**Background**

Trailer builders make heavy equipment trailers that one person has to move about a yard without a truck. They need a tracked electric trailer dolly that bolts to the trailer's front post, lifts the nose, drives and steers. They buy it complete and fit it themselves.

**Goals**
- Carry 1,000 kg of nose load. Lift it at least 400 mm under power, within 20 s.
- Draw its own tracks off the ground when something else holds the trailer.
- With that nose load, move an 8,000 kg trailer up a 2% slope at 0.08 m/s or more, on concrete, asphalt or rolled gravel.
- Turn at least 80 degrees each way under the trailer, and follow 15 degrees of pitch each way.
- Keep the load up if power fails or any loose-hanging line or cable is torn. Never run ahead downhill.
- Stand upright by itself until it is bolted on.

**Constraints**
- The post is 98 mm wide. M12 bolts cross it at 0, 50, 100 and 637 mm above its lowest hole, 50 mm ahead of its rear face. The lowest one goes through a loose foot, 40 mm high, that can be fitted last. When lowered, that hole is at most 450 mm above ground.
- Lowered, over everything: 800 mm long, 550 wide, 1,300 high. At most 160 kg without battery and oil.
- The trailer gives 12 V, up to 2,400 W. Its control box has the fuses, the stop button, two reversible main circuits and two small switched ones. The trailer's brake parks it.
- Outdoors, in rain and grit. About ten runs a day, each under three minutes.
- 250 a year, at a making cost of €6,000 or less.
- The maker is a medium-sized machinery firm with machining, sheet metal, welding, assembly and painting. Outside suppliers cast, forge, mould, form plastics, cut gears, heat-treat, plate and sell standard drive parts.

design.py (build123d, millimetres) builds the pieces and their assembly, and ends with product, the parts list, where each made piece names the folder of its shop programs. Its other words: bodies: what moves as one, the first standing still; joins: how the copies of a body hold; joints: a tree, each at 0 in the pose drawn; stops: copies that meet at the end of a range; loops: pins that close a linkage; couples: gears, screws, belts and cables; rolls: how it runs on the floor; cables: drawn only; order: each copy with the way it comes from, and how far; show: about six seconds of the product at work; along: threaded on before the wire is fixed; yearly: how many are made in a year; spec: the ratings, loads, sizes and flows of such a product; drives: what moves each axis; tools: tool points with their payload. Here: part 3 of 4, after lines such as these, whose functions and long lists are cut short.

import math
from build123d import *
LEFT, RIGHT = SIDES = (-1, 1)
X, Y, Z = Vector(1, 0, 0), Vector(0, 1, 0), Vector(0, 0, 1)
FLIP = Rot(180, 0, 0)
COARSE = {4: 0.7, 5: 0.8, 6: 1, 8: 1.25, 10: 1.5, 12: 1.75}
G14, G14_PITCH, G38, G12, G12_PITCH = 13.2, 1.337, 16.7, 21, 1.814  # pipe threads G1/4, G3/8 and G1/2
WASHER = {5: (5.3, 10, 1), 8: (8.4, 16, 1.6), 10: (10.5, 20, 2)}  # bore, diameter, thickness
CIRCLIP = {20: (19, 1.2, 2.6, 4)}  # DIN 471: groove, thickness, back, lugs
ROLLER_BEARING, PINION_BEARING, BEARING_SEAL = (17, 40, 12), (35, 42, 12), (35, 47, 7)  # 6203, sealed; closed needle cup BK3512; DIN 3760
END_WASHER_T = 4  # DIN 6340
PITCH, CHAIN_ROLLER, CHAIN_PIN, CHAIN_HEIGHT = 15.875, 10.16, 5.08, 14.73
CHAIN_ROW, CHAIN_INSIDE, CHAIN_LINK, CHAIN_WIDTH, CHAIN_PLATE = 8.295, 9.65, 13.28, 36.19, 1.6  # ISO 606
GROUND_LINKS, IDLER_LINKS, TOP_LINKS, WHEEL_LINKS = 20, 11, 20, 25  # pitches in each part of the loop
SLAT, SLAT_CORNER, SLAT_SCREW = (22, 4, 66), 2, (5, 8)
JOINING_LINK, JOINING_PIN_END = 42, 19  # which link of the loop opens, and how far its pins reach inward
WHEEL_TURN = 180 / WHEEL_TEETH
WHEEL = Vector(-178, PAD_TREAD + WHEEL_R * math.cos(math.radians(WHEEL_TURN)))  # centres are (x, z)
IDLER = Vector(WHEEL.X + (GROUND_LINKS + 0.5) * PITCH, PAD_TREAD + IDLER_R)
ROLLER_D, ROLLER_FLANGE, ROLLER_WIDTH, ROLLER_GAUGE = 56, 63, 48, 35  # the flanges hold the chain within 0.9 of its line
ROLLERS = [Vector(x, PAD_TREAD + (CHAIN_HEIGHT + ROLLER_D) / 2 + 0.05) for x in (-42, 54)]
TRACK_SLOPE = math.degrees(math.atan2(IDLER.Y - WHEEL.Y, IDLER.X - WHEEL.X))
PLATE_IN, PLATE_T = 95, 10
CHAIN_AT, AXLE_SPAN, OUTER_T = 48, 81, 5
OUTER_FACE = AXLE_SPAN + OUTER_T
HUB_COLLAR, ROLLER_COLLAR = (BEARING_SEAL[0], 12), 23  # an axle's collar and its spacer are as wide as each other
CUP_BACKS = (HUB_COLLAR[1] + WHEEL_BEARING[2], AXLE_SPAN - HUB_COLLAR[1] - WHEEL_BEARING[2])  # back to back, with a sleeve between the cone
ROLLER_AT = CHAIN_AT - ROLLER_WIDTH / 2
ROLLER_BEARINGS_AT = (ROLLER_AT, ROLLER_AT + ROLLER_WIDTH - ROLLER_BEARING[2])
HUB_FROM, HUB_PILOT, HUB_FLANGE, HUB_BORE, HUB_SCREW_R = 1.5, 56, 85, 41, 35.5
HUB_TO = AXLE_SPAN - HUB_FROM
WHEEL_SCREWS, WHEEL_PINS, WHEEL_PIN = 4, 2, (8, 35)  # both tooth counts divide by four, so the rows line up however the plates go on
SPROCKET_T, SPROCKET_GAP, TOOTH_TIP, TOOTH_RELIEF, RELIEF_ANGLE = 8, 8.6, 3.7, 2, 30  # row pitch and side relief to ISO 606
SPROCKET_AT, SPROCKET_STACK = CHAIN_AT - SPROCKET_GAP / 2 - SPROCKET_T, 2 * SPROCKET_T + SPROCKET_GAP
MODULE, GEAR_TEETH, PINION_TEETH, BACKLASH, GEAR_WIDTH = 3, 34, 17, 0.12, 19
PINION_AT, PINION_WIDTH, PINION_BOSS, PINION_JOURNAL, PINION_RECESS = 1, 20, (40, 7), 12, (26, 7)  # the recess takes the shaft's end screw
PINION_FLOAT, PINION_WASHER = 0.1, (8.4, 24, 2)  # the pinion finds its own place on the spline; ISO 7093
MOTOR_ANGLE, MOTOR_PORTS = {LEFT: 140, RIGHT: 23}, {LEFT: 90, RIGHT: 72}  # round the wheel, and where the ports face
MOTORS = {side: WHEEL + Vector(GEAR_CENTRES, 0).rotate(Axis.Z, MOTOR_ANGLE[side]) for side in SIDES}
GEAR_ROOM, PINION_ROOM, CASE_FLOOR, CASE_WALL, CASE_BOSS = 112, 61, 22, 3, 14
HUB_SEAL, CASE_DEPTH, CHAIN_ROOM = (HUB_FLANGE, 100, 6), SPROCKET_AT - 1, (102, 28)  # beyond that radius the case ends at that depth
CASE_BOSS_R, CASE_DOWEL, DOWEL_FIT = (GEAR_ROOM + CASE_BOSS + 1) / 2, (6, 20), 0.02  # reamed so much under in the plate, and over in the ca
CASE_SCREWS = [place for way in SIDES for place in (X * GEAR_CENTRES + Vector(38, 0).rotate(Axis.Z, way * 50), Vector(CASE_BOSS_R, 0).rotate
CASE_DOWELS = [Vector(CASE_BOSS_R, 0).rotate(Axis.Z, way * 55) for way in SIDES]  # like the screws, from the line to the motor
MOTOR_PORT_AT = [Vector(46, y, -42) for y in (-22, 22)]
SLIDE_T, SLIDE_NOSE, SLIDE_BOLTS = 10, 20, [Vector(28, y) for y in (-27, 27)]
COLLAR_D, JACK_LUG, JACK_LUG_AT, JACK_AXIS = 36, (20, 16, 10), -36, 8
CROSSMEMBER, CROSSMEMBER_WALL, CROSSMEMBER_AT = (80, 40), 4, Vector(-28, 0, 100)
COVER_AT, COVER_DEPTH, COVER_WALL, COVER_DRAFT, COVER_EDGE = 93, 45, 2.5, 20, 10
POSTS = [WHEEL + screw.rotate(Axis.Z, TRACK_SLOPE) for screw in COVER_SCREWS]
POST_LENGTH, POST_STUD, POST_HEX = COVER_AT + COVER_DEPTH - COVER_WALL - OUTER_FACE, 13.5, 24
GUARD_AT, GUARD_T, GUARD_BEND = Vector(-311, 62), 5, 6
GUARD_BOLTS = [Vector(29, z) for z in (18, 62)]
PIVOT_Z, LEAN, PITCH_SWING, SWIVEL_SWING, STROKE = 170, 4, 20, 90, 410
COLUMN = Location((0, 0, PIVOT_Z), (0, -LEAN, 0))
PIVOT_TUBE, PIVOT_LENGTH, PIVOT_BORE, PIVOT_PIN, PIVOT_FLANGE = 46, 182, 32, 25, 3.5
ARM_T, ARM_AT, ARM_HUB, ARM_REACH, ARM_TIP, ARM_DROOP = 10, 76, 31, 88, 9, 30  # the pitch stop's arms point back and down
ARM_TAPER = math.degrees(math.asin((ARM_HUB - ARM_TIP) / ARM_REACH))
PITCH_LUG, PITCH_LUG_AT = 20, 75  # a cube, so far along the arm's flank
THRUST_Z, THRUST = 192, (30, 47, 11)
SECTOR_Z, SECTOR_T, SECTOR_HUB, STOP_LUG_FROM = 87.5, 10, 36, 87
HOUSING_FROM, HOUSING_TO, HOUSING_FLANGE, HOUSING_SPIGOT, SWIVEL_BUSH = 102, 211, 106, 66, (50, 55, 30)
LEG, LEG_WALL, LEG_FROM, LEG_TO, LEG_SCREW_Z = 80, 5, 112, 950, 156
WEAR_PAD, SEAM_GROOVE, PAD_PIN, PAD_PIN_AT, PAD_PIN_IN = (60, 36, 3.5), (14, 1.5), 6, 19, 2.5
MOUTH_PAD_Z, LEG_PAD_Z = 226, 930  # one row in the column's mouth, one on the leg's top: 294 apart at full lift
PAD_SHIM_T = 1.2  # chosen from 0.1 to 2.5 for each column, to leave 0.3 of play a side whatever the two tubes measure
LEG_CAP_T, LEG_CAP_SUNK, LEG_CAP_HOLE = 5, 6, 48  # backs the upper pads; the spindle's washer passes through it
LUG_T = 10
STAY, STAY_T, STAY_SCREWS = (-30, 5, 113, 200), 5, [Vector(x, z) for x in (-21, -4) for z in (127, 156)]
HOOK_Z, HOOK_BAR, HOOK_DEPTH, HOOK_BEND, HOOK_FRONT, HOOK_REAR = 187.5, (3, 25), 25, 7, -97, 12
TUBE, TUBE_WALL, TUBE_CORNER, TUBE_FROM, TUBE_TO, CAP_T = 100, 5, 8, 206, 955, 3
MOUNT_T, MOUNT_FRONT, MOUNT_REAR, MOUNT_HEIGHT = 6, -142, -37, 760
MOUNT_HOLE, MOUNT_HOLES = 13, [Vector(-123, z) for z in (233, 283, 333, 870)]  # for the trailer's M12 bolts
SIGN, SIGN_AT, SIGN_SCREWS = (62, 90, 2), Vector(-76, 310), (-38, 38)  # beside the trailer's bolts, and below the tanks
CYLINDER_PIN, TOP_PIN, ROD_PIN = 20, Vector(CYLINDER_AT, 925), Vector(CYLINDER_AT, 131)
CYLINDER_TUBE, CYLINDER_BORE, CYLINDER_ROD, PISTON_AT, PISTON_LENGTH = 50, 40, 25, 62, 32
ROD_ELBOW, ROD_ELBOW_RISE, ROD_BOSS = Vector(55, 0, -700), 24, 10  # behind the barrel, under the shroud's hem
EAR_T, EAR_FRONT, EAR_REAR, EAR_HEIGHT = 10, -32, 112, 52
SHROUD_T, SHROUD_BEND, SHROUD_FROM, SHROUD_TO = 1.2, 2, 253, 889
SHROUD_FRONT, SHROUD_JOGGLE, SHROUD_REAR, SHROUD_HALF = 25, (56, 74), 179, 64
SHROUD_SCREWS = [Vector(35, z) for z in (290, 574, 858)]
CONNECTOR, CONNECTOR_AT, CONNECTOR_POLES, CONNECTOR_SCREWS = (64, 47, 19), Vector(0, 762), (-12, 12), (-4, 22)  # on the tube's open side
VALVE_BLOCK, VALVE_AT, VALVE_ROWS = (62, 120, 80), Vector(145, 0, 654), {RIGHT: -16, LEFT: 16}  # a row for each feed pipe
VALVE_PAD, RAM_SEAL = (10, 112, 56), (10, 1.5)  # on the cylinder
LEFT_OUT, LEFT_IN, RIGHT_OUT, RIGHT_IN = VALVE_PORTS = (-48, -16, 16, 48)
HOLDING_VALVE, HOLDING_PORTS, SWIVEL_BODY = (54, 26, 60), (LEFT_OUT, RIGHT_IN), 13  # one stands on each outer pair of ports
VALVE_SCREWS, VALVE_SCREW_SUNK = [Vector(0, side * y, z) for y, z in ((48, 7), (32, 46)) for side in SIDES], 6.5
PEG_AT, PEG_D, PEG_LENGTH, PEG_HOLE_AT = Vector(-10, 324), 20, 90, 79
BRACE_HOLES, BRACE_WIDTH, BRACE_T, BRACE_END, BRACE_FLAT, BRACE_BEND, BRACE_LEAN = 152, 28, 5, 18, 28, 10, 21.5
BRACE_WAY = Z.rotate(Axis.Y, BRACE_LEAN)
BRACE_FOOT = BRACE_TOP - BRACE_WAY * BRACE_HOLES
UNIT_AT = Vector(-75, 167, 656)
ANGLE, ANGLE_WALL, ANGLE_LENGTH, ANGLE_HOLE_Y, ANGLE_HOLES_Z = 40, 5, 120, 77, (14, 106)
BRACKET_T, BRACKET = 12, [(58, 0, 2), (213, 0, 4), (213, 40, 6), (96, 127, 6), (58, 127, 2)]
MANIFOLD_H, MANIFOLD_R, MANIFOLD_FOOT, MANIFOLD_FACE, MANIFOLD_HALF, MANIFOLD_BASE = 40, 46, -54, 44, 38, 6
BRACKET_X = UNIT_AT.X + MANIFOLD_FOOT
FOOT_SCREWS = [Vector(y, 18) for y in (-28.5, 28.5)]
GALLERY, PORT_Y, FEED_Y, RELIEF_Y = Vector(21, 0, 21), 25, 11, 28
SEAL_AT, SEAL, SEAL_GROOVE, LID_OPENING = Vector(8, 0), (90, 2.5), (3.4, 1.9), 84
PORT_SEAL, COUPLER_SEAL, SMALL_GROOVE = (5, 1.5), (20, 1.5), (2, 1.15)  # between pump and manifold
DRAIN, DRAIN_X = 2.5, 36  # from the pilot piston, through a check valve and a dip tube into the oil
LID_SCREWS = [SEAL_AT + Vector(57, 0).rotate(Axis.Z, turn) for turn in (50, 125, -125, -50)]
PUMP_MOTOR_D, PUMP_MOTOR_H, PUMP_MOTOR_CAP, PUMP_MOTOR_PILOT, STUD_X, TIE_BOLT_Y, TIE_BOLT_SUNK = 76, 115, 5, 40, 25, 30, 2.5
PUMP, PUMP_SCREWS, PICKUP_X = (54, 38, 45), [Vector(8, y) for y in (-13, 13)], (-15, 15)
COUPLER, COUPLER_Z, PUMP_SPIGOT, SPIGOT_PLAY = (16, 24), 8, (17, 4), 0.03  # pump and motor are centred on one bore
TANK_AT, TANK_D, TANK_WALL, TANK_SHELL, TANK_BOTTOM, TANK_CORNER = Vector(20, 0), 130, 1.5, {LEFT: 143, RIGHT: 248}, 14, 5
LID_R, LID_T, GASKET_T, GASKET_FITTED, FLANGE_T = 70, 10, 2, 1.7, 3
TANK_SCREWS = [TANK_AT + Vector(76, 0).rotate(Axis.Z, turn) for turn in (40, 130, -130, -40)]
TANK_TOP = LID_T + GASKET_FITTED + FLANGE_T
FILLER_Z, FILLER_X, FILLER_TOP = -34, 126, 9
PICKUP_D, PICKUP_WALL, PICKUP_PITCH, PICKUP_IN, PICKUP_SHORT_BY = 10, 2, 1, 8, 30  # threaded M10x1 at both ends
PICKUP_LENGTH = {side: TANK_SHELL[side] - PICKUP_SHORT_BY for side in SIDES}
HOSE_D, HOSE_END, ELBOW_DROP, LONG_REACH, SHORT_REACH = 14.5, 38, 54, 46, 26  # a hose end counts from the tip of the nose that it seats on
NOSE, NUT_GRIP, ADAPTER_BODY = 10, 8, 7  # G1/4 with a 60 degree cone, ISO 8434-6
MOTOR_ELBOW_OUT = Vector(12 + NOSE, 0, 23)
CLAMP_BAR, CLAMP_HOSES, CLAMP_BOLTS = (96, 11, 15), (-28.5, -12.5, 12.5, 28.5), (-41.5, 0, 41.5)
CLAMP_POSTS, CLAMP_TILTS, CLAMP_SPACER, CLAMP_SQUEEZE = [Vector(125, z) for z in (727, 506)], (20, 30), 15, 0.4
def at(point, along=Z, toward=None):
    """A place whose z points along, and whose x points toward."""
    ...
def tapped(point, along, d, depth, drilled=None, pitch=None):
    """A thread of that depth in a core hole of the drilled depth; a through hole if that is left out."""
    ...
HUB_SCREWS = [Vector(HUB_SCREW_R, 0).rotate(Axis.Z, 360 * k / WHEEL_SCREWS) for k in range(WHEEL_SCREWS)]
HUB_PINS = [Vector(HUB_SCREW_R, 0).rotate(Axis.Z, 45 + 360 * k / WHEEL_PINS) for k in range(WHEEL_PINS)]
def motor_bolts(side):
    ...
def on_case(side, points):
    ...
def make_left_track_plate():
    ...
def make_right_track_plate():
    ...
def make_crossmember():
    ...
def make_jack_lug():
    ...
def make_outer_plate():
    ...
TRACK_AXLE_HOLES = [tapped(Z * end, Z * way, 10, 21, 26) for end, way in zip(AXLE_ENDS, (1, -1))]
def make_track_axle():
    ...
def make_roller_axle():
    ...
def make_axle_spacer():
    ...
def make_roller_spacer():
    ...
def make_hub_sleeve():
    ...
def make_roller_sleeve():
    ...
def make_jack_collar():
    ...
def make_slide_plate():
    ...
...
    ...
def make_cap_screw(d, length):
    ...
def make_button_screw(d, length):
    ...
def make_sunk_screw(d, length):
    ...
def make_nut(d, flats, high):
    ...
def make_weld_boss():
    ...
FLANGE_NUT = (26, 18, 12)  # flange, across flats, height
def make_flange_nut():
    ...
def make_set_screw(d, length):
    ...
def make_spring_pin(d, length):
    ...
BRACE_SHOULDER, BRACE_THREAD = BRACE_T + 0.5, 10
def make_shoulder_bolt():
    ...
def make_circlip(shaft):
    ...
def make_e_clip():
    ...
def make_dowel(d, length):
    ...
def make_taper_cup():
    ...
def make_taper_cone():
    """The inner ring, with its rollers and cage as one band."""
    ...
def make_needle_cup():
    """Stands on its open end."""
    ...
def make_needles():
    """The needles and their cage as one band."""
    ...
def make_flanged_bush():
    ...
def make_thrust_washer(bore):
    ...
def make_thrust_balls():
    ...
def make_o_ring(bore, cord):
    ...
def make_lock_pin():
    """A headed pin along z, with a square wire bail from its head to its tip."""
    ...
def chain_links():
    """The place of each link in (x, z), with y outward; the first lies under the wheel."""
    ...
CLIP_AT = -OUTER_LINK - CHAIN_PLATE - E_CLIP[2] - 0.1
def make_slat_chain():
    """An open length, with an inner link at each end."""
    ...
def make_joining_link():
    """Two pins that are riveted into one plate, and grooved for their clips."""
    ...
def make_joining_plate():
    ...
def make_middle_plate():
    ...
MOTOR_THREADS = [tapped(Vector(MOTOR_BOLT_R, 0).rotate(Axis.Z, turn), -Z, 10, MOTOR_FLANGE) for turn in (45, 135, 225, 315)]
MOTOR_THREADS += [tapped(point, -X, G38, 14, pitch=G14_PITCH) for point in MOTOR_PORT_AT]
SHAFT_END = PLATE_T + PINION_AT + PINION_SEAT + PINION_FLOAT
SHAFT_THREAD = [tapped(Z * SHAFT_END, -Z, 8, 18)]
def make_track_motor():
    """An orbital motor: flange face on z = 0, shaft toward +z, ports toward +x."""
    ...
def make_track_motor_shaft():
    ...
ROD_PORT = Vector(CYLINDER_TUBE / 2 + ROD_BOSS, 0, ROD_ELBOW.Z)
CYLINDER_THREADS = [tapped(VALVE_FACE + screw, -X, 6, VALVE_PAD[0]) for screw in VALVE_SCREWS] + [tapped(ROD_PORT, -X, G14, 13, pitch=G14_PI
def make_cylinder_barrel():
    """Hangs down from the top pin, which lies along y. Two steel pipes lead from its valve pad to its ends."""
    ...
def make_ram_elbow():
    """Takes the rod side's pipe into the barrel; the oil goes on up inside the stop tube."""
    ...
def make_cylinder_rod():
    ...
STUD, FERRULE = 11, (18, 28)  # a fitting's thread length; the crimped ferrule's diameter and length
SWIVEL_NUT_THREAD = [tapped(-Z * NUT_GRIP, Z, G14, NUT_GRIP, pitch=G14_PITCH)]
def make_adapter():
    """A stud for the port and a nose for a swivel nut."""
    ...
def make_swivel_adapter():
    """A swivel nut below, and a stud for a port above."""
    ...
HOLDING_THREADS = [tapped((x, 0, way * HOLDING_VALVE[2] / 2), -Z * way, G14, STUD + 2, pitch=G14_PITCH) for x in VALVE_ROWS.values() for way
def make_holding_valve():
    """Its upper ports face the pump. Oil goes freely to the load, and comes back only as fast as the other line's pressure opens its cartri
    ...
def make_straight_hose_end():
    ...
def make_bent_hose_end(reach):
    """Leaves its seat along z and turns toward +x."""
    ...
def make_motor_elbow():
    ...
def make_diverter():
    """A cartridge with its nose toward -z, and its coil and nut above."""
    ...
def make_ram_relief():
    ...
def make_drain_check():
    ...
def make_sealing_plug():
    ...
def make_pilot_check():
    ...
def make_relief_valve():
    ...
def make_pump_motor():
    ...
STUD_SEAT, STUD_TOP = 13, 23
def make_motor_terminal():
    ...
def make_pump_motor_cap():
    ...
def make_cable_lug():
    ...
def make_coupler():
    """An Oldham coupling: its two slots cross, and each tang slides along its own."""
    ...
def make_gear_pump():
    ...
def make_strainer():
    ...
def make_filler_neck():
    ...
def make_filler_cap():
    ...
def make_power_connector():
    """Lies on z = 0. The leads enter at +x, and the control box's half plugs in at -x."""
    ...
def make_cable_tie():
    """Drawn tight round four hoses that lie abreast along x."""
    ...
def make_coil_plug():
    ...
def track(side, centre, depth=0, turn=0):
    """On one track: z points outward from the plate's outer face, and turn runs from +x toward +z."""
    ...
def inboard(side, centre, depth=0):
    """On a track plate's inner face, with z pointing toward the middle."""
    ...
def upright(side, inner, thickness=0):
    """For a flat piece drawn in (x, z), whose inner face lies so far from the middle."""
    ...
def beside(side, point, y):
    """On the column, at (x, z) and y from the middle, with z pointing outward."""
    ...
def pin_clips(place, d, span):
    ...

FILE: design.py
def pad_place(side, link):
    return upright(side, PLATE_IN + PLATE_T + CHAIN_AT) * link * Rot(0, 180 * (side == RIGHT), 0)


def motor_place(side):
    return track(side, MOTORS[side], -PLATE_T, MOTOR_PORTS[side])


def pinion_place(side, depth):
    angle = MOTOR_ANGLE[side]
    return track(side, MOTORS[side], depth, angle + 180 + 180 / PINION_TEETH + (angle - WHEEL_TURN) * GEAR_TEETH / PINION_TEETH)


def unit(side, point=(0, 0, 0)):
    return COLUMN * Pos(UNIT_AT.X, side * UNIT_AT.Y, UNIT_AT.Z) * Pos(point)


def jack_place(side, face):
    """The rear face of a jack lug that stands on the inner (-1) or the outer (1) plate, with z toward the front."""
    y = PLATE_IN if face < 0 else PLATE_IN + PLATE_T + OUTER_FACE
    return at((IDLER.X + JACK_LUG_AT, side * y, IDLER.Y), -X, Z * side * face)


def stop_lug_place(side, way):
    """Lies flat against the arm's upper (1) or lower (-1) flank at that end of the pitch."""
    flank = way * (PITCH_SWING - ARM_TAPER) - ARM_DROOP
    return track(side, Y * PIVOT_Z + Vector(PITCH_LUG_AT, way * (ARM_HUB + PITCH_LUG / 2)).rotate(Axis.Z, flank), -PLATE_T, flank) * FLIP


def clamp_place(centre, long_way, hose_way):
    """A clamp's middle: x along the bars, z along the hoses."""
    long_way = Vector(long_way).normalized()
    return COLUMN * at(centre, Vector(hose_way) - long_way * Vector(hose_way).dot(long_way), long_way)


TURNING = [(WHEEL, WHEEL_TURN), (IDLER, 0)]
HUB_BEARINGS = [track(s, c, z) * turn for s in SIDES for c in (WHEEL, IDLER) for z, turn in zip(CUP_BACKS, (FLIP, Pos()))]
BEARING_SEALS = [(WHEEL, HUB_TO - BEARING_SEAL[2]), (IDLER, HUB_TO - BEARING_SEAL[2]), (IDLER, HUB_FROM)]
PAD_PLACES = {side: [pad_place(side, link) for link in chain_links()[::2]] for side in SIDES}
JOINING_PLACES = {side: PAD_PLACES[side][JOINING_LINK // 2] for side in SIDES}
FACES = (-1, 1)
MOTOR_ELBOWS = {side: [motor_place(side) * at(point, X, -Z) for point in MOTOR_PORT_AT] for side in SIDES}
MOTOR_OUTLETS = {side: [elbow * at(MOTOR_ELBOW_OUT, X, Y) for elbow in MOTOR_ELBOWS[side]] for side in SIDES}
LEFT_MOTOR_ENDS = [at(outlet.position, Y, (-X).rotate(Axis.Y, -slope)) for outlet, slope in zip(MOTOR_OUTLETS[LEFT], (20, 48))]
VALVES = COLUMN * Pos(VALVE_AT)
ON_NOSE, HOLDING_RISE = Pos(Z * (ADAPTER_BODY + NOSE)), ADAPTER_BODY + NOSE + SWIVEL_BODY + HOLDING_VALVE[2]
BLOCK_PORTS = [VALVES * Pos(x, y, VALVE_BLOCK[2]) for y in VALVE_PORTS for x in VALVE_ROWS.values()]
HOSE_PORTS = {y: [VALVES * Pos(x, y, VALVE_BLOCK[2] + HOLDING_RISE * (y in HOLDING_PORTS)) for x in VALVE_ROWS.values()] for y in VALVE_PORTS}
HOLDING_VALVES = [VALVES * Pos(0, y, VALVE_BLOCK[2] + HOLDING_RISE - HOLDING_VALVE[2] / 2) * turn for y, turn in zip(HOLDING_PORTS, (FLIP, Pos()))]
DIVERTERS, RAM_RELIEFS = ([VALVES * Pos(x, y, 0) * FLIP for x in VALVE_ROWS.values()] for y in (RIGHT_OUT, LEFT_IN))
CYLINDER = COLUMN * Pos(TOP_PIN.X, 0, TOP_PIN.Y)
PUMP_PORTS = [unit(side) * at((MANIFOLD_FACE, way * PORT_Y, GALLERY.Z), X, Z) for side in SIDES for way in (-side, side)]
OUTLET_ENDS, INLET_ENDS = ([place * ON_NOSE for y in ports for place in HOSE_PORTS[y]] for ports in (VALVE_PORTS[::2], VALVE_PORTS[1::2]))
PUMP_ENDS = [place * ON_NOSE for place in PUMP_PORTS]
PAD_SEATS = [COLUMN * at(way * r + Z * z, way * out, Z.cross(way)) for r, z, out in ((LEG / 2, LEG_PAD_Z, 1), (TUBE / 2 - TUBE_WALL, MOUTH_PAD_Z, -1)) for way in WALLS]
PAD_PINS = [seat * Pos(side * PAD_PIN_AT, 0, PAD_SHIM_T + PAD_PIN_IN) for seat in PAD_SEATS for side in SIDES]  # at their tips
GEAR_CASES = {side: track(side, WHEEL, 0, MOTOR_ANGLE[side]) for side in SIDES}
MOTOR_CAP_Z = MANIFOLD_H + PUMP_MOTOR_H - PUMP_MOTOR_CAP
LUGS = {side: [unit(side, (way * STUD_X, 0, MOTOR_CAP_Z + PUMP_MOTOR_CAP + STUD_SEAT)) * Rot(0, 0, -side * 55) for way in (-1, 1)] for side in SIDES}
CONNECTORS = {side: COLUMN * at((CONNECTOR_AT.X, side * TUBE / 2, CONNECTOR_AT.Y), Y * side, Z) for side in SIDES}
BRACKET_SCREW_PLACES = [COLUMN * at((BRACKET_X + ANGLE_WALL, side * ANGLE_HOLE_Y, UNIT_AT.Z + z), X, Y) for side in SIDES for z in ANGLE_HOLES_Z]
COIL_PLUGS = [COLUMN * Pos(-160, y, 160) for y in (27, 42)]
CLAMPS = [
    *[clamp_place((post.X, -SHROUD_HALF - CLAMP_SPACER - CLAMP_BAR[1], post.Y), X.rotate(Axis.Y, -tilt), -Z) for post, tilt in zip(CLAMP_POSTS, CLAMP_TILTS)],
    clamp_place((358, 101, 231), X.rotate(Axis.Z, 44), -Z),
]
TIES = [
    clamp_place((307, -16, 348), (0.49, -0.08, 0.87), (0.43, 0.87, -0.24)),
    clamp_place((254, 28, 103), (-0.38, 0.34, -0.86), (-0.61, -0.79, -0.06)),
    clamp_place((108, -72, 198), (-0.62, 0.14, -0.77), (-0.76, -0.14, 0.62)),
    clamp_place((22, -76, 232), -Z, -X),
]
CLAMP_BOLT_PLACES = [clamp * at(X * x, Y, X) for clamp in CLAMPS for x in CLAMP_BOLTS if x or clamp is CLAMPS[2]]
PIVOT = at((0, 0, PIVOT_Z), Y, X)
TOP_PIN_PLACE, ROD_PIN_PLACE = beside(RIGHT, TOP_PIN, 0), beside(RIGHT, ROD_PIN, 0)
MOUNT_FACE = TUBE / 2 + MOUNT_T
STAY_FACE = LEG / 2 + LUG_T + STAY_T
HOOK_Y = -STAY_FACE - HOOK_BAR[0] / 2

if __name__ == "__main__":
    jack_lug, outer_plate, track_axle, roller_axle = make_jack_lug(), make_outer_plate(), make_track_axle(), make_roller_axle()
    axle_spacer, roller_spacer, jack_collar, slide_plate = make_axle_spacer(), make_roller_spacer(), make_jack_collar(), make_slide_plate()
    gear_hub, idler_hub, pinion, road_roller = make_gear_hub(), make_idler_hub(), make_pinion(), make_road_roller()
    drive_sprocket, idler_sprocket, sprocket_spacer = make_drive_sprocket(), make_idler_sprocket(), make_sprocket_spacer()
    hub_sleeve, roller_sleeve, slat, leg_cap = make_hub_sleeve(), make_roller_sleeve(), make_slat(), make_leg_cap()
    joining_link, joining_plate, middle_plate, e_clip = make_joining_link(), make_joining_plate(), make_middle_plate(), make_e_clip()
    mouth_end_bar, mouth_side_bar, holding_valve = make_mouth_bar(), make_mouth_side_bar(), make_holding_valve()
    track_pad, track_cover, cover_post, brace = make_track_pad(), make_track_cover(), make_cover_post(), make_brace()
    slat_chain, track_motor, motor_shaft = make_slat_chain(), make_track_motor(), make_track_motor_shaft()
    gear_case, stop_arm, stop_lug, pad_shim = make_gear_case(), make_stop_arm(), make_stop_lug(), make_pad_shim()
    wear_pad, leg_lug, mounting_plate, ear, angle = make_wear_pad(), make_leg_lug(), make_mounting_plate(), make_cylinder_ear(), make_bracket_angle()

    manifold, pilot_piston, tank_lid, gasket, tank_flange = make_manifold(), make_pilot_piston(), make_tank_lid(), make_tank_gasket(), make_tank_flange()
    tank_bottom, short_pickup, long_pickup, clamp_bar = make_tank_bottom(), make_short_pickup(), make_long_pickup(), make_clamp_bar()
    pump_motor, motor_cap, coupler, gear_pump, strainer = make_pump_motor(), make_pump_motor_cap(), make_coupler(), make_gear_pump(), make_strainer()
    pilot_check, relief_valve, diverter, sealing_plug = make_pilot_check(), make_relief_valve(), make_diverter(), make_sealing_plug()
    ram_relief, drain_check, adapter, swivel_adapter = make_ram_relief(), make_drain_check(), make_adapter(), make_swivel_adapter()
    straight_end, long_end, motor_elbow, cable_tie = make_straight_hose_end(), make_bent_hose_end(LONG_REACH), make_motor_elbow(), make_cable_tie()
    hub_seal, wheel_pin, pad_pin, pad_screw = make_ring(*HUB_SEAL), make_spring_pin(*WHEEL_PIN), make_spring_pin(PAD_PIN, 10), make_set_screw(PAD_PIN, 8)
    filler_neck, filler_cap, connector, cable_lug, coil_plug = make_filler_neck(), make_filler_cap(), make_power_connector(), make_cable_lug(), make_coil_plug()
    o_ring, washer = {size: make_o_ring(*size) for size in (SEAL, PORT_SEAL, COUPLER_SEAL, RAM_SEAL)}, {d: make_ring(*size) for d, size in WASHER.items()}
    flanged_bush, swivel_bush, dowel, shoulder_bolt = make_flanged_bush(), make_ring(*SWIVEL_BUSH), make_dowel(*CASE_DOWEL), make_shoulder_bolt()
    wheel_inner, wheel_outer, roller_inner, roller_outer = make_taper_cone(), make_taper_cup(), make_ring(17, 24.4, 12), make_ring(25, 40, 12)
    bearing_seal, needle_cup, needles, pinion_washer = make_ring(*BEARING_SEAL), make_needle_cup(), make_needles(), make_ring(*PINION_WASHER)
    end_washer_8, end_washer_10 = make_ring(8.4, 23, END_WASHER_T), make_ring(10.5, 28, END_WASHER_T)
    hex_bolt = {size: make_hex_bolt(*size) for size in ((6, 12), (6, 30), (6, 35), (8, 12), (8, 16), (8, 20), (8, 40), (10, 20), (10, 30), (12, 25))}
    cap_screw = {size: make_cap_screw(*size) for size in ((4, 12), (5, 12), (5, 25), (5, 30), (5, 55), (5, 120), (6, 65), (8, 20), (8, 35), (8, 40))}
    button_screw = {size: make_button_screw(*size) for size in ((5, 8), (8, 12), (8, 16))}
    sunk_8, sunk_10, circlip_20 = make_sunk_screw(8, 30), make_sunk_screw(10, 25), make_circlip(20)
    nut_6, nut_10, thin_nut_8, flange_nut = make_nut(6, 10, 5.2), make_nut(10, 16, 8.4), make_nut(8, 13, 4), make_flange_nut()
    terminal, clamp_spacer, warning_sign = make_motor_terminal(), make_weld_boss(), make_warning_sign()
    jack_tip = {-1: JACK_LUG_AT + SLIDE_NOSE, 1: JACK_LUG_AT + COLLAR_D / 2}  # where each jack screw meets its work

    assembly = Compound(children=[
        upright(LEFT, PLATE_IN, PLATE_T) * make_left_track_plate(),  # Left track plate-1
        upright(RIGHT, PLATE_IN, PLATE_T) * make_right_track_plate(),  # Right track plate-1
        at(CROSSMEMBER_AT, -Y, X) * make_crossmember(),  # Crossmember-1
        *[stop_lug_place(s, way) * stop_lug for s in SIDES for way in (1, -1)],  # Stop lug
        *[upright(s, PLATE_IN + PLATE_T + AXLE_SPAN, OUTER_T) * outer_plate for s in SIDES],  # Outer plate
        *[jack_place(s, f) * jack_lug for s in SIDES for f in FACES],  # Jack lug
        *[jack_place(s, f) * Pos(0, JACK_AXIS, jack_tip[f] + 40) * hex_bolt[8, 40] for s in SIDES for f in FACES],  # Jack screw
        *[jack_place(s, f) * Pos(0, JACK_AXIS, JACK_LUG[2]) * thin_nut_8 for s in SIDES for f in FACES],  # Jack nut
        *[track(s, c) * track_axle for s in SIDES for c in (WHEEL, IDLER)],  # Track axle
        *[track(s, c, AXLE_SPAN - HUB_COLLAR[1]) * axle_spacer for s in SIDES for c in (WHEEL, IDLER)],  # Axle spacer
        *[track(s, c, CUP_BACKS[0]) * hub_sleeve for s in SIDES for c in (WHEEL, IDLER)],  # Hub sleeve
        *[inboard(s, WHEEL) * end_washer_10 for s in SIDES],  # Wheel axle washer
        *[inboard(s, WHEEL, END_WASHER_T) * hex_bolt[10, 20] for s in SIDES],  # Wheel axle screw
        *[inboard(s, IDLER) * slide_plate for s in SIDES],  # Slide plate
        *[track(s, IDLER, OUTER_FACE) * jack_collar for s in SIDES],  # Jack collar
        *[p * washer[10] for s in SIDES for p in (inboard(s, IDLER, SLIDE_T), track(s, IDLER, OUTER_FACE + SLIDE_T))],  # Idler axle washer
        *[p * hex_bolt[10, 30] for s in SIDES for p in (inboard(s, IDLER, SLIDE_T + WASHER[10][2]), track(s, IDLER, OUTER_FACE + SLIDE_T + WASHER[10][2]))],  # Idler axle screw
        *[inboard(s, IDLER + b, SLIDE_T) * washer[8] for s in SIDES for b in SLIDE_BOLTS],  # Slide washer
        *[inboard(s, IDLER + b, SLIDE_T + WASHER[8][2]) * hex_bolt[8, 20] for s in SIDES for b in SLIDE_BOLTS],  # Slide screw
        *[track(s, c) * roller_axle for s in SIDES for c in ROLLERS],  # Roller axle
        *[track(s, c, ROLLER_AT + ROLLER_WIDTH) * roller_spacer for s in SIDES for c in ROLLERS],  # Roller spacer
        *[track(s, c, ROLLER_AT + ROLLER_BEARING[2]) * roller_sleeve for s in SIDES for c in ROLLERS],  # Roller sleeve
        *[p * end_washer_8 for s in SIDES for c in ROLLERS for p in (inboard(s, c), track(s, c, OUTER_FACE))],  # Roller axle washer
        *[p * hex_bolt[8, 20] for s in SIDES for c in ROLLERS for p in (inboard(s, c, END_WASHER_T), track(s, c, OUTER_FACE + END_WASHER_T))],  # Roller axle screw
        *[track(s, c, ROLLER_AT) * road_roller for s in SIDES for c in ROLLERS],  # Road roller
        *[track(s, c, z) * roller_inner for s in SIDES for c in ROLLERS for z in ROLLER_BEARINGS_AT],  # Roller bearing inner
        *[track(s, c, z) * roller_outer for s in SIDES for c in ROLLERS for z in ROLLER_BEARINGS_AT],  # Roller bearing outer
        *[p * wheel_inner for p in HUB_BEARINGS],  # Hub bearing inner
        *[p * wheel_outer for p in HUB_BEARINGS],  # Hub bearing outer
        *[track(s, c, z) * bearing_seal for s in SIDES for c, z in BEARING_SEALS],  # Bearing seal
        *[track(s, WHEEL, 0, WHEEL_TURN) * gear_hub for s in SIDES],  # Gear hub
        *[GEAR_CASES[s] * gear_case for s in SIDES],  # Gear case
        *[GEAR_CASES[s] * Pos(Z * (CASE_DEPTH - HUB_SEAL[2])) * hub_seal for s in SIDES],  # Hub seal
        *[track(s, p, CASE_FLOOR) * cap_screw[5, 30] for s in SIDES for p in on_case(s, CASE_SCREWS)],  # Case screw
        *[track(s, p, 0.5 - PLATE_T) * dowel for s in SIDES for p in on_case(s, CASE_DOWELS)],  # Case dowel
        *[track(s, MOTORS[s], CASE_FLOOR + 0.5) * needle_cup for s in SIDES],  # Pinion bearing cup
        *[track(s, MOTORS[s], CASE_FLOOR + 0.5) * needles for s in SIDES],  # Pinion bearing needles
        *[track(s, IDLER) * idler_hub for s in SIDES],  # Idler hub
        *[track(s, WHEEL, SPROCKET_AT + k * (SPROCKET_T + SPROCKET_GAP), WHEEL_TURN) * drive_sprocket for s in SIDES for k in (0, 1)],  # Drive sprocket
        *[track(s, IDLER, SPROCKET_AT + k * (SPROCKET_T + SPROCKET_GAP)) * idler_sprocket for s in SIDES for k in (0, 1)],  # Idler sprocket
        *[track(s, c, SPROCKET_AT + SPROCKET_T, turn) * sprocket_spacer for s in SIDES for c, turn in TURNING],  # Sprocket spacer
        *[track(s, WHEEL, SPROCKET_AT + SPROCKET_STACK, WHEEL_TURN) * Pos(p) * cap_screw[8, 40] for s in SIDES for p in HUB_SCREWS],  # Wheel screw
        *[track(s, WHEEL, SPROCKET_AT + SPROCKET_STACK, WHEEL_TURN) * Pos(p) * wheel_pin for s in SIDES for p in HUB_PINS],  # Wheel pin
        *[track(s, IDLER, SPROCKET_AT + SPROCKET_STACK) * Pos(p) * cap_screw[8, 35] for s in SIDES for p in HUB_SCREWS],  # Idler screw
        *[upright(s, PLATE_IN + PLATE_T + CHAIN_AT) * slat_chain for s in SIDES],  # Slat chain
        *[JOINING_PLACES[s] * joining_link for s in SIDES],  # Joining link
        *[JOINING_PLACES[s] * middle_plate for s in SIDES],  # Middle plate
        *[JOINING_PLACES[s] * joining_plate for s in SIDES],  # Joining plate
        *[JOINING_PLACES[s] * Pos(way * PITCH / 2, 0, CLIP_AT) * e_clip for s in SIDES for way in SIDES],  # Joining clip
        *[p * track_pad for s in SIDES for p in PAD_PLACES[s]],  # Track pad
        *[p * slat for s in SIDES for p in PAD_PLACES[s]],  # Slat
        *[p * at(hole - Y * CHAIN_PLATE, -Y, X) * button_screw[SLAT_SCREW] for s in SIDES for p in PAD_PLACES[s] for hole in SLAT_HOLES],  # Slat screw
        *[track(s, p, OUTER_FACE) * cover_post for s in SIDES for p in POSTS],  # Cover post
        *[track(s, p, AXLE_SPAN) * FLIP * nut_10 for s in SIDES for p in POSTS[1:]],  # Post nut
        *[track(s, WHEEL, COVER_AT, TRACK_SLOPE) * track_cover for s in SIDES],  # Track cover
        *[track(s, p, COVER_AT + COVER_DEPTH) * button_screw[8, 12] for s in SIDES for p in POSTS],  # Cover screw
        *[motor_place(s) * track_motor for s in SIDES],  # Track motor
        *[pinion_place(s, -PLATE_T) * motor_shaft for s in SIDES],  # Track motor shaft
        *[track(s, p) * sunk_10 for s in SIDES for p in motor_bolts(s)],  # Motor screw
        *[pinion_place(s, PINION_AT) * pinion for s in SIDES],  # Pinion
        *[pinion_place(s, SHAFT_END - PLATE_T) * pinion_washer for s in SIDES],  # Pinion washer
        *[pinion_place(s, SHAFT_END - PLATE_T + PINION_WASHER[2]) * button_screw[8, 16] for s in SIDES],  # Pinion screw
        *[p * motor_elbow for s in SIDES for p in MOTOR_ELBOWS[s]],  # Motor elbow
        Pos(GUARD_AT.X, -PLATE_IN, GUARD_AT.Y) * make_left_hose_guard(),  # Left hose guard-1
        Pos(GUARD_AT.X, PLATE_IN, GUARD_AT.Y) * make_right_hose_guard(),  # Right hose guard-1
        *[inboard(s, GUARD_AT + b, GUARD_T) * washer[8] for s in SIDES for b in GUARD_BOLTS],  # Guard washer
        *[inboard(s, GUARD_AT + b, GUARD_T + WASHER[8][2]) * hex_bolt[8, 16] for s in SIDES for b in GUARD_BOLTS],  # Guard screw
        *[at(BRACE_FOOT + Y * s * PLATE_IN, -Y * s, BRACE_WAY) * brace for s in SIDES],  # Brace
        *[at(BRACE_FOOT + Y * s * (PLATE_IN - BRACE_SHOULDER), -Y * s, X) * shoulder_bolt for s in SIDES],  # Brace pivot bolt
        *[beside(s, MOUNT_HOLES[0], MOUNT_FACE + BRACE_T) * hex_bolt[12, 25] for s in SIDES],  # Lock bolt
        *[beside(s, MOUNT_HOLES[0], TUBE / 2) * FLIP * flange_nut for s in SIDES],  # Lock nut

        PIVOT * make_pivot_pin(),  # Pivot pin-1
        track(RIGHT, Y * PIVOT_Z) * end_washer_10,  # Pivot washer-1
        track(RIGHT, Y * PIVOT_Z, END_WASHER_T) * hex_bolt[10, 20],  # Pivot screw-1
        PIVOT * make_pivot_tube(),  # Pivot tube-1
        *[COLUMN * upright(s, ARM_AT, ARM_T) * Rot(0, 0, -ARM_DROOP) * stop_arm for s in SIDES],  # Stop arm
        *[beside(s, Vector(0, 0), PIVOT_LENGTH / 2) * flanged_bush for s in SIDES],  # Pivot bush
        COLUMN * make_spindle(),  # Spindle-1
        COLUMN * Pos(Z * SECTOR_Z) * make_stop_sector(),  # Stop sector-1
        COLUMN * Pos(Z * THRUST_Z) * make_thrust_washer(THRUST[0]),  # Thrust shaft washer-1
        COLUMN * Pos(Z * (THRUST_Z + THRUST[2] / 2)) * make_thrust_balls(),  # Thrust balls-1
        COLUMN * Pos(Z * THRUST_TO) * FLIP * make_thrust_washer(THRUST[0] + 2),  # Thrust housing washer-1
        COLUMN * make_swivel_housing(),  # Swivel housing-1
        *[COLUMN * Pos(Z * z) * swivel_bush for z in SWIVEL_BUSH_Z],  # Swivel bush
        COLUMN * Pos(Z * SPINDLE_TO) * make_ring(13.5, 44, END_WASHER_T),  # Spindle washer-1
        COLUMN * Pos(Z * (SPINDLE_TO + END_WASHER_T)) * hex_bolt[12, 25],  # Spindle screw-1
        COLUMN * make_leg(),  # Leg-1
        COLUMN * Pos(Z * (LEG_TO - LEG_CAP_SUNK - LEG_CAP_T)) * leg_cap,  # Leg cap-1
        *[COLUMN * at(way * LEG / 2 + Z * LEG_SCREW_Z, way, Y) * hex_bolt[8, 12] for way in (-X, X)],  # Leg screw
        *[p * pad_shim for p in PAD_SEATS],  # Pad shim
        *[p * Pos(Z * PAD_SHIM_T) * wear_pad for p in PAD_SEATS],  # Wear pad
        *[p * pad_pin for p in PAD_PINS[:8]],  # Pad pin
        *[p * FLIP * Pos(Z * 8) * pad_screw for p in PAD_PINS[8:]],  # Pad screw
        *[COLUMN * upright(s, LEG / 2, LUG_T) * leg_lug for s in SIDES],  # Leg lug
        COLUMN * upright(LEFT, LEG / 2 + LUG_T) * make_hose_stay(),  # Hose stay-1
        COLUMN * Pos(0, HOOK_Y, HOOK_Z) * make_hose_hook(),  # Hose hook-1
        *[beside(LEFT, p, STAY_FACE) * hex_bolt[6, 12] for p in STAY_SCREWS],  # Stay screw
        ROD_PIN_PLACE * make_rod_pin(),  # Rod pin-1
        *[p * circlip_20 for p in pin_clips(ROD_PIN_PLACE, CYLINDER_PIN, ROD_SPAN)],  # Rod pin circlip

        COLUMN * make_column_tube(),  # Column tube-1
        COLUMN * Pos(Z * TUBE_TO) * make_column_cap(),  # Column cap-1
        *[COLUMN * upright(s, TUBE / 2, MOUNT_T) * mounting_plate for s in SIDES],  # Mounting plate
        *[beside(s, SIGN_AT, MOUNT_FACE) * warning_sign for s in SIDES],  # Warning sign
        *[beside(s, SIGN_AT + Y * up, MOUNT_FACE + SIGN[2]) * button_screw[5, 8] for s in SIDES for up in SIGN_SCREWS],  # Sign screw
        *[COLUMN * at((way * TUBE / 2, 0, MOUTH_PAD_Z), X * way, Y) * mouth_end_bar for way in SIDES],  # Mouth bar
        *[beside(s, Y * MOUTH_PAD_Z, TUBE / 2) * mouth_side_bar for s in SIDES],  # Mouth side bar
        *[COLUMN * upright(s, TUBE / 2, EAR_T) * ear for s in SIDES],  # Cylinder ear
        *[COLUMN * at((BRACKET_X, s * MOUNT_FACE, UNIT_AT.Z + ANGLE_LENGTH * (s == LEFT)), Z * s, X) * angle for s in SIDES],  # Bracket angle
        beside(RIGHT, PEG_AT, TUBE / 2) * Rot(0, 0, 90) * make_peg(),  # Peg-1
        COLUMN * Pos(PEG_AT.X, TUBE / 2 + PEG_HOLE_AT, PEG_AT.Y + PEG_D / 2 - 26) * make_lock_pin(),  # Wire lock pin-1
        CYLINDER * make_cylinder_barrel(),  # Cylinder barrel-1
        CYLINDER * make_cylinder_rod(),  # Cylinder rod-1
        CYLINDER * Pos(ROD_ELBOW) * make_ram_elbow(),  # Ram elbow-1
        TOP_PIN_PLACE * make_top_pin(),  # Top pin-1
        *[p * circlip_20 for p in pin_clips(TOP_PIN_PLACE, CYLINDER_PIN, TOP_SPAN)],  # Top pin circlip
        COLUMN * make_rear_shroud(),  # Rear shroud-1
        COLUMN * make_shroud_side(),  # Shroud side-1
        *[beside(s, p, TUBE / 2 + SHROUD_T) * washer[5] for s in SIDES for p in SHROUD_SCREWS],  # Shroud washer
        *[beside(s, p, TUBE / 2 + SHROUD_T + WASHER[5][2]) * button_screw[5, 8] for s in SIDES for p in SHROUD_SCREWS],  # Shroud screw
        *[CONNECTORS[s] * connector for s in SIDES],  # Power connector
        *[CONNECTORS[s] * Pos(x, 0, CONNECTOR[2]) * washer[5] for s in SIDES for x in CONNECTOR_SCREWS],  # Connector washer
        *[CONNECTORS[s] * Pos(x, 0, CONNECTOR[2] + WASHER[5][2]) * cap_screw[5, 25] for s in SIDES for x in CONNECTOR_SCREWS],  # Connector screw
        VALVES * make_valve_block(),  # Valve block-1
        *[VALVES * at(p + X * (VALVE_BLOCK[0] / 2 - VALVE_SCREW_SUNK), X, Y) * cap_screw[6, 65] for p in VALVE_SCREWS],  # Valve block screw
        *[VALVES * at(p + X * SMALL_GROOVE[1] / 2, X, Y) * o_ring[RAM_SEAL] for p in RAM_PORTS],  # Ram O-ring
        *[p * ram_relief for p in RAM_RELIEFS],  # Ram relief
        *[p * diverter for p in DIVERTERS],  # Diverter
        *[VALVES * at((x, s * VALVE_BLOCK[1] / 2, z), Y * s, X) * sealing_plug for x, s, z in GALLERIES],  # Sealing plug
        *[unit(s) * at((MANIFOLD_FACE, 0, GALLERY.Z), X, Y) * sealing_plug for s in SIDES],  # Sealing plug
        *[p * coil_plug for p in COIL_PLUGS],  # Coil plug

        COLUMN * at((BRACKET_X - BRACKET_T, 0, UNIT_AT.Z), X, Y) * make_left_pump_bracket(),  # Left pump bracket-1
        COLUMN * at((BRACKET_X - BRACKET_T, 0, UNIT_AT.Z), X, Y) * make_right_pump_bracket(),  # Right pump bracket-1
        *[p * washer[8] for p in BRACKET_SCREW_PLACES],  # Bracket washer
        *[p * Pos(Z * WASHER[8][2]) * cap_screw[8, 20] for p in BRACKET_SCREW_PLACES],  # Bracket screw
        *[unit(s) * manifold for s in SIDES],  # Manifold
        *[unit(s) * at((MANIFOLD_FOOT - BRACKET_T, p.X, p.Y), -X, Y) * sunk_8 for s in SIDES for p in FOOT_SCREWS],  # Manifold screw
        *[unit(s) * at(GALLERY, Y, X) * pilot_piston for s in SIDES],  # Pilot piston
        *[unit(s) * at(GALLERY + Y * way * MANIFOLD_R, Y * way, X) * pilot_check for s in SIDES for way in SIDES],  # Pilot check
        *[unit(s, (GALLERY.X, way * RELIEF_Y, 0)) * FLIP * relief_valve for s in SIDES for way in SIDES],  # Relief valve
        *[unit(s, X * DRAIN_X) * FLIP * drain_check for s in SIDES],  # Drain check
        *[unit(s) * gear_pump for s in SIDES],  # Gear pump
        *[unit(s, p - Z * PUMP[2]) * FLIP * cap_screw[5, 55] for s in SIDES for p in PUMP_SCREWS],  # Pump screw
        *[unit(s, Z * COUPLER_Z) * coupler for s in SIDES],  # Coupler
        *[unit(s, Z * MANIFOLD_H) * pump_motor for s in SIDES],  # Pump motor
        *[unit(s, Z * MOTOR_CAP_Z) * motor_cap for s in SIDES],  # Pump motor cap
        *[unit(s, (0, way * TIE_BOLT_Y, MANIFOLD_H + PUMP_MOTOR_H - TIE_BOLT_SUNK)) * cap_screw[5, 120] for s in SIDES for way in SIDES],  # Tie bolt
        *[p * Pos(-Z * STUD_SEAT) * terminal for s in SIDES for p in LUGS[s]],  # Motor terminal
        *[p * cable_lug for s in SIDES for p in LUGS[s]],  # Cable lug
        *[p * Pos(Z * 2) * nut_6 for s in SIDES for p in LUGS[s]],  # Terminal nut
        *[unit(LEFT, (x, 0, PICKUP_IN - PUMP[2])) * short_pickup for x in (*PICKUP_X, DRAIN_X)],  # Short pickup
        *[unit(RIGHT, (x, 0, PICKUP_IN - PUMP[2])) * long_pickup for x in (*PICKUP_X, DRAIN_X)],  # Long pickup
        *[unit(s, (x, 0, PICKUP_IN - PUMP[2] - PICKUP_LENGTH[s])) * strainer for s in SIDES for x in PICKUP_X],  # Strainer
        *[unit(s, SEAL_AT + Z * SEAL_GROOVE[1] / 2) * o_ring[SEAL] for s in SIDES],  # Manifold O-ring
        *[unit(s, Z * SMALL_GROOVE[1] / 2) * o_ring[COUPLER_SEAL] for s in SIDES],  # Pump O-ring
        *[unit(s, (GALLERY.X, way * FEED_Y, SMALL_GROOVE[1] / 2)) * o_ring[PORT_SEAL] for s in SIDES for way in SIDES],  # Port O-ring
        *[unit(s, -Z * LID_T) * tank_lid for s in SIDES],  # Tank lid
        *[unit(s, p + Z * MANIFOLD_BASE) * cap_screw[4, 12] for s in SIDES for p in LID_SCREWS],  # Lid screw
        *[unit(s, -Z * (LID_T + (GASKET_T + GASKET_FITTED) / 2)) * gasket for s in SIDES],  # Tank gasket
        *[unit(s, -Z * TANK_TOP) * tank_flange for s in SIDES],  # Tank flange
        *[unit(s, p - Z * TANK_TOP) * FLIP * cap_screw[5, 12] for s in SIDES for p in TANK_SCREWS],  # Tank screw
        unit(LEFT, TANK_AT - Z * TANK_TOP) * make_short_tank_shell(),  # Short tank shell-1
        unit(RIGHT, TANK_AT - Z * TANK_TOP) * make_long_tank_shell(),  # Long tank shell-1
        *[unit(s, TANK_AT - Z * (TANK_TOP + TANK_SHELL[s] + TANK_BOTTOM)) * tank_bottom for s in SIDES],  # Tank bottom
        *[unit(s, (FILLER_X, 0, FILLER_TOP)) * filler_neck for s in SIDES],  # Filler neck
        *[unit(s, (FILLER_X, 0, FILLER_TOP)) * filler_cap for s in SIDES],  # Filler cap

        *[p * adapter for p in (*BLOCK_PORTS, *HOSE_PORTS[LEFT_OUT], *HOSE_PORTS[RIGHT_IN], *PUMP_PORTS)],  # Port adapter
        *[p * ON_NOSE * swivel_adapter for p in BLOCK_PORTS[:2] + BLOCK_PORTS[-2:]],  # Swivel adapter
        *[p * holding_valve for p in HOLDING_VALVES],  # Counterbalance valve
        *[p * straight_end for p in (*OUTLET_ENDS, *INLET_ENDS, *MOTOR_OUTLETS[RIGHT])],  # Straight hose end
        *[p * long_end for p in (*PUMP_ENDS, LEFT_MOTOR_ENDS[0])],  # Long hose elbow
        LEFT_MOTOR_ENDS[1] * make_bent_hose_end(SHORT_REACH),  # Short hose elbow-1

        *[p * cable_tie for p in TIES],  # Cable tie
        *[p * Rot(0, 0, turn) * Pos(-Z * CLAMP_BAR[2] / 2) * clamp_bar for p in CLAMPS for turn in (0, 180)],  # Clamp bar
        *[p * Pos(Z * CLAMP_BAR[1]) * hex_bolt[6, 30] for p in CLAMP_BOLT_PLACES],  # Clamp bolt
        *[p * FLIP * Pos(Z * CLAMP_BAR[1]) * nut_6 for p in CLAMP_BOLT_PLACES],  # Clamp nut
        *[beside(LEFT, p, SHROUD_HALF) * clamp_spacer for p in CLAMP_POSTS],  # Clamp spacer
        *[beside(LEFT, p, SHROUD_HALF + CLAMP_SPACER + 2 * CLAMP_BAR[1]) * hex_bolt[6, 35] for p in CLAMP_POSTS],  # Clamp post bolt
    ])

# ================================================================ product
NAME = {LEFT: "left", RIGHT: "right"}
BLACK, ZINC, YELLOW_ZINC = "#24272a paint", "zinc steel", "#b9ab72 zinc steel"
S235, S355, C45, ALUMINIUM = "mild steel S235", "structural steel S355", "steel C45", "aluminium 6061-T6"
PADS = (GROUND_LINKS + IDLER_LINKS + TOP_LINKS + WHEEL_LINKS) // 2


def xyz(vector):
    return [round(value, 4) for value in vector]


def every(name, count):
    return [f"{name}-{k + 1}" for k in range(count)]


def of(side, name, each=1):
    """The copies of a piece on one side, where each side has so many."""
    return every(name, 2 * each)[each:] if side == RIGHT else every(name, each)


def one(side, name):
    return of(side, name)[0]


def made(name, material, finish, **words):
    return {name: {"folder": name.lower().replace(" ", "_"), "material": material, "finish": finish, **words}}


def standard(size, *names, **words):
    return {name: {"bought": size, **words} for name in names}


def sold(title, material, finish, grams, *names, **words):
    return {name: {"bought": title, "material": material, "finish": finish, "grams": grams, **words} for name in names}


def male(d, pitch, start, end):
    return {"male": True, "d": d, "pitch": pitch, "from": [0, 0, start], "to": [0, 0, end]}


def female(holes):
    return [{"male": False, "d": h["d"], "pitch": h["pitch"], "from": xyz(h["at"]), "to": xyz(h["at"] + h["along"] * h["depth"])} for h in holes]


def pickup_threads(side):
    return [male(PICKUP_D, PICKUP_PITCH, end, end + way * (PICKUP_IN + 2)) for end, way in ((0, -1), (-PICKUP_LENGTH[side], 1))]


def circlip_title(shaft):
    groove, thick = CIRCLIP[shaft][:2]
    return f"shaft circlip DIN 471 {shaft} x {thick}, groove {groove} x {thick + 0.1:.1f}"


ELBOW_NOSE = {"male": True, "d": G14, "pitch": G14_PITCH, "from": xyz(MOTOR_ELBOW_OUT - X * NOSE), "to": xyz(MOTOR_ELBOW_OUT)}
RAM_STUD = {"male": True, "d": G14, "pitch": G14_PITCH, "from": xyz(ROD_PORT - ROD_ELBOW), "to": xyz(ROD_PORT - ROD_ELBOW - X * STUD)}
CHAIN = f"roller chain 10B-2, duplex, {2 * PADS - 1} pitches, open, with K1 attachments on both sides of each outer link"
JOINING = "connecting link 10B-2 with K1 attachments"
TAPER_BEARING, NEEDLE_BEARING = "taper roller bearing 32005, 25 x 47 x 15", "closed needle bearing BK3512, 35 x 42 x 12"
HOLDING = "dual counterbalance valve, in line, G1/4, 1 to 15 L/min, set to 170 bar, pilot ratio 4 : 1, vented springs"
ORBITAL = "orbital hydraulic motor 125 cm3, 275 N m at 160 bar, square flange, 1 inch 6B splined shaft with an M8 end, G3/8"
RAM = f"hydraulic cylinder {CYLINDER_BORE}/{CYLINDER_ROD} x {STROKE} with stop tube, valve pad and cross tubes for 20 mm pins, 210 bar"
DC_MOTOR = "reversible DC pump motor 12 V 800 W, 3450 rpm, two terminals"
THRUST_BEARING, SEALED_BEARING = "thrust ball bearing 51106, 30 x 47 x 11", "sealed ball bearing 6203-2RS, 17 x 40 x 12"

PIECES = {
    **made("Left track plate", S355, BLACK), **made("Right track plate", S355, BLACK), **made("Crossmember", S355, BLACK),
    **made("Outer plate", S355, BLACK), **made("Jack lug", S355, BLACK), **made("Slide plate", S355, BLACK), **made("Jack collar", S235, ZINC),
    **made("Track axle", C45, ZINC, threads=female(TRACK_AXLE_HOLES)), **made("Axle spacer", S235, ZINC),
    **made("Roller axle", C45, ZINC), **made("Roller spacer", S235, ZINC), **made("Road roller", C45, "blackened steel"),
    **made("Hub sleeve", C45, "steel"), **made("Roller sleeve", C45, "steel"), **made("Slat", S355, "blackened steel"),
    **made("Gear case", ALUMINIUM, "aluminium"), **made("Stop lug", S355, BLACK), **made("Stop arm", S355, BLACK), **made("Pad shim", "galvanised steel DX51D", ZINC),
    **made("Gear hub", "case-hardening steel 16MnCr5", "blackened steel"), **made("Pinion", "case-hardening steel 16MnCr5", "steel"), **made("Idler hub", S355, ZINC),
    **made("Drive sprocket", "wear steel 450 HB", "blackened steel"), **made("Idler sprocket", "wear steel 450 HB", "blackened steel"), **made("Sprocket spacer", ALUMINIUM, "aluminium"),
    **made("Track pad", "rubber NR", "#45423f rubber"), **made("Track cover", "ASA", "#c9cdcb plastic"),
    **made("Cover post", "alloy steel 42CrMo4", ZINC, threads=[male(10, COARSE[10], POST_RELIEF[1], -POST_STUD)]),
    **made("Left hose guard", S235, BLACK), **made("Right hose guard", S235, BLACK), **made("Brace", S355, "#b3141f paint"),
    **made("Pivot pin", "alloy steel 42CrMo4", ZINC), **made("Pivot tube", S355, BLACK), **made("Spindle", S355, BLACK), **made("Stop sector", S355, BLACK),
    **made("Swivel housing", S355, YELLOW_ZINC), **made("Leg", S355, YELLOW_ZINC), **made("Leg lug", S355, YELLOW_ZINC), **made("Wear pad", "acetal (POM)", "white plastic"),
    **made("Hose stay", S235, BLACK), **made("Hose hook", S235, BLACK), **made("Rod pin", "alloy steel 42CrMo4", ZINC), **made("Top pin", "alloy steel 42CrMo4", ZINC),
    **made("Column tube", S355, BLACK), **made("Column cap", S355, BLACK), **made("Mounting plate", S355, BLACK), **made("Cylinder ear", S355, BLACK),
    **made("Mouth bar", S355, BLACK), **made("Mouth side bar", S355, BLACK), **made("Leg cap", S355, YELLOW_ZINC),
    **made("Bracket angle", S235, BLACK), **made("Peg", S235, BLACK), **made("Rear shroud", "steel DC01", BLACK), **made("Shroud side", "steel DC01", BLACK),
    **made("Valve block", ALUMINIUM, "aluminium"),
    **made("Left pump bracket", ALUMINIUM, BLACK), **made("Right pump bracket", ALUMINIUM, BLACK), **made("Manifold", ALUMINIUM, "aluminium"), **made("Pilot piston", C45, "ground steel"),
    **made("Tank lid", ALUMINIUM, BLACK), **made("Tank gasket", "rubber NBR", "black rubber"), **made("Tank flange", S235, BLACK), **made("Tank bottom", "steel DC01", BLACK),
    **made("Short tank shell", S235, BLACK), **made("Long tank shell", S235, BLACK),
    **made("Short pickup", S235, "steel", threads=pickup_threads(LEFT)), **made("Long pickup", S235, "steel", threads=pickup_threads(RIGHT)),
    **made("Clamp bar", ALUMINIUM, BLACK), **made("Warning sign", ALUMINIUM, "#e3b81c paint"),

    **standard("ISO4017 M6x12", "Stay screw"), **standard("ISO4017 M6x30", "Clamp bolt"), **standard("ISO4017 M8x12", "Leg screw"), **standard("ISO4017 M8x16", "Guard screw"),
    **standard("ISO4017 M8x20", "Slide screw", "Roller axle screw"), **standard("ISO4017 M8x40", "Jack screw"), **standard("ISO4017 M10x20", "Wheel axle screw", "Pivot screw"),
    **standard("ISO4017 M10x30", "Idler axle screw"), **standard("ISO4017 M12x25", "Lock bolt", "Spindle screw"), **standard("ISO4026 M6x8", "Pad screw"),
    **standard("ISO4762 M5x12", "Tank screw"), **standard("ISO4762 M4x12", "Lid screw"), **standard("ISO4762 M5x25", "Connector screw"), **standard("ISO4762 M5x55", "Pump screw"), **standard("ISO4762 M5x120", "Tie bolt"),
    **standard("ISO4762 M5x30", "Case screw"), **standard("ISO4762 M6x65", "Valve block screw"), **standard("ISO4762 M8x20", "Bracket screw"), **standard("ISO4762 M8x35", "Idler screw"), **standard("ISO4762 M8x40", "Wheel screw"),
    **standard("ISO7380 M5x8", "Shroud screw", "Slat screw", "Sign screw", finish=ZINC), **standard("ISO7380 M8x12", "Cover screw", finish=ZINC), **standard("ISO7380 M8x16", "Pinion screw"),
    **standard("ISO10642 M8x30", "Manifold screw"), **standard("ISO10642 M10x25", "Motor screw"),
    **standard("ISO4017 M6x35", "Clamp post bolt"), **standard("ISO4032 M6", "Terminal nut", "Clamp nut"), **standard("ISO4032 M10", "Post nut"), **standard("ISO4035 M8", "Jack nut"),
    **standard("ISO7089 M5", "Shroud washer", "Connector washer"), **standard("ISO7089 M8", "Slide washer", "Guard washer", "Bracket washer"), **standard("ISO7089 M10", "Idler axle washer"),
    **standard("DIN6799 3.2", "Joining clip"),
    **sold(SEALED_BEARING, "bearing steel 100Cr6", "ground steel", 20, "Roller bearing inner"), **sold(SEALED_BEARING, "bearing steel 100Cr6", "ground steel", 45, "Roller bearing outer"),
    **sold(TAPER_BEARING, "bearing steel 100Cr6", "ground steel", 74, "Hub bearing inner"), **sold(TAPER_BEARING, "bearing steel 100Cr6", "ground steel", 36, "Hub bearing outer"),
    **sold(NEEDLE_BEARING, "case-hardened sheet steel", "bright steel", 22, "Pinion bearing cup"), **sold(NEEDLE_BEARING, "bearing steel 100Cr6", "bright steel", 15, "Pinion bearing needles"),
    **{name: {"bought": f"ORING {bore}x{cord}", "material": "rubber NBR"} for name, (bore, cord) in (("Manifold O-ring", SEAL), ("Pump O-ring", COUPLER_SEAL), ("Port O-ring", PORT_SEAL), ("Ram O-ring", RAM_SEAL))},
    **sold("heavy washer DIN 6340 M8, 23 x 4, hardened", "hardened steel", ZINC, 11, "Roller axle washer"),
    **sold("heavy washer DIN 6340 M10, 28 x 4, hardened", "hardened steel", ZINC, 17, "Wheel axle washer", "Pivot washer"),
    **sold("hexagon head shoulder bolt 12 mm, M10, 8.8", "steel", ZINC, 25, "Brace pivot bolt", threads=[male(10, COARSE[10], -BRACE_SHOULDER, -BRACE_SHOULDER - BRACE_THREAD)]),
    **sold("flange nut M12, smooth, class 8, zinc plated, DIN 6923", "steel", ZINC, 20, "Lock nut", threads=female([tapped((0, 0, 0), Z, 12, FLANGE_NUT[2])])),
    **sold(circlip_title(20), "spring steel", "blackened spring steel", 1.3, "Rod pin circlip", "Top pin circlip", flexible=True),
    **sold("hardened dowel pin 6 m6 x 20, steel, ISO 8734", "hardened steel", "ground steel", 4.4, "Case dowel"),
    **sold("slotted spring pin ISO 8752 8 x 35, heavy duty", "spring steel", "blackened spring steel", 8.3, "Wheel pin"),
    **sold("slotted spring pin ISO 8752 6 x 10, heavy duty", "spring steel", "blackened spring steel", 1.3, "Pad pin"),
    **sold("rotary shaft seal 85 x 100 x 6, with dust lip", "rubber NBR", "black rubber", 25, "Hub seal"),
    **sold("rotary shaft seal 35 x 47 x 7, with dust lip", "rubber NBR", "black rubber", 11, "Bearing seal"),
    **sold("round weld boss M6, 14 x 15", S235, BLACK, 15, "Clamp spacer", threads=female([tapped(Z * CLAMP_SPACER, -Z, 6, CLAMP_SPACER + 1)])),
    **sold("large washer ISO 7094 M12, 44 x 4", "steel", ZINC, 43, "Spindle washer"),
    **sold("large washer ISO 7093 M8, 24 x 2", "steel", ZINC, 6.2, "Pinion washer"),
    **sold("flanged sintered bush 25 x 32 x 25, flange 39 x 3.5", "sintered bronze", "bronze", 61, "Pivot bush"),
    **sold("wrapped composite bush 50 x 55 x 30", "mild steel strip with sintered bronze and PTFE lining", "tin-plated steel", 92, "Swivel bush"),
    **sold(THRUST_BEARING, "bearing steel 100Cr6", "ground steel", 23, "Thrust shaft washer", "Thrust housing washer"),
    **sold(THRUST_BEARING, "bearing steel 100Cr6", "bright steel", 17, "Thrust balls"),
    **sold("wire lock pin 6 x 60, square bail", "spring steel", ZINC, 28, "Wire lock pin"),
    **sold(CHAIN, "steel", "blackened steel", 2430, "Slat chain"), **sold(JOINING, "hardened steel", "blackened steel", 20, "Joining link"),
    **sold(JOINING, "hardened steel", "blackened steel", 8, "Joining plate"), **sold(JOINING, "hardened steel", "blackened steel", 9, "Middle plate"),
    **sold(ORBITAL, "cast iron", "#8a4f2e paint", 5300, "Track motor", threads=female(MOTOR_THREADS)), **sold(ORBITAL, "hardened steel", "steel", 600, "Track motor shaft", threads=female(SHAFT_THREAD)),
    **sold(RAM, "steel", BLACK, 5600, "Cylinder barrel", threads=female(CYLINDER_THREADS)), **sold(RAM, "steel, hard chromed", "chrome", 3300, "Cylinder rod"),
    **sold(RAM, "steel", "#d8d2bd zinc steel", 90, "Ram elbow", threads=[RAM_STUD]),
    **sold(HOLDING, "aluminium body, steel cartridges", "aluminium", 420, "Counterbalance valve", threads=female(HOLDING_THREADS)),
    **sold("adapter G1/4 to G1/4 swivel nut, 400 bar", "steel", ZINC, 42, "Swivel adapter", threads=[male(G14, G14_PITCH, SWIVEL_BODY, SWIVEL_BODY + STUD)] + female(SWIVEL_NUT_THREAD)),
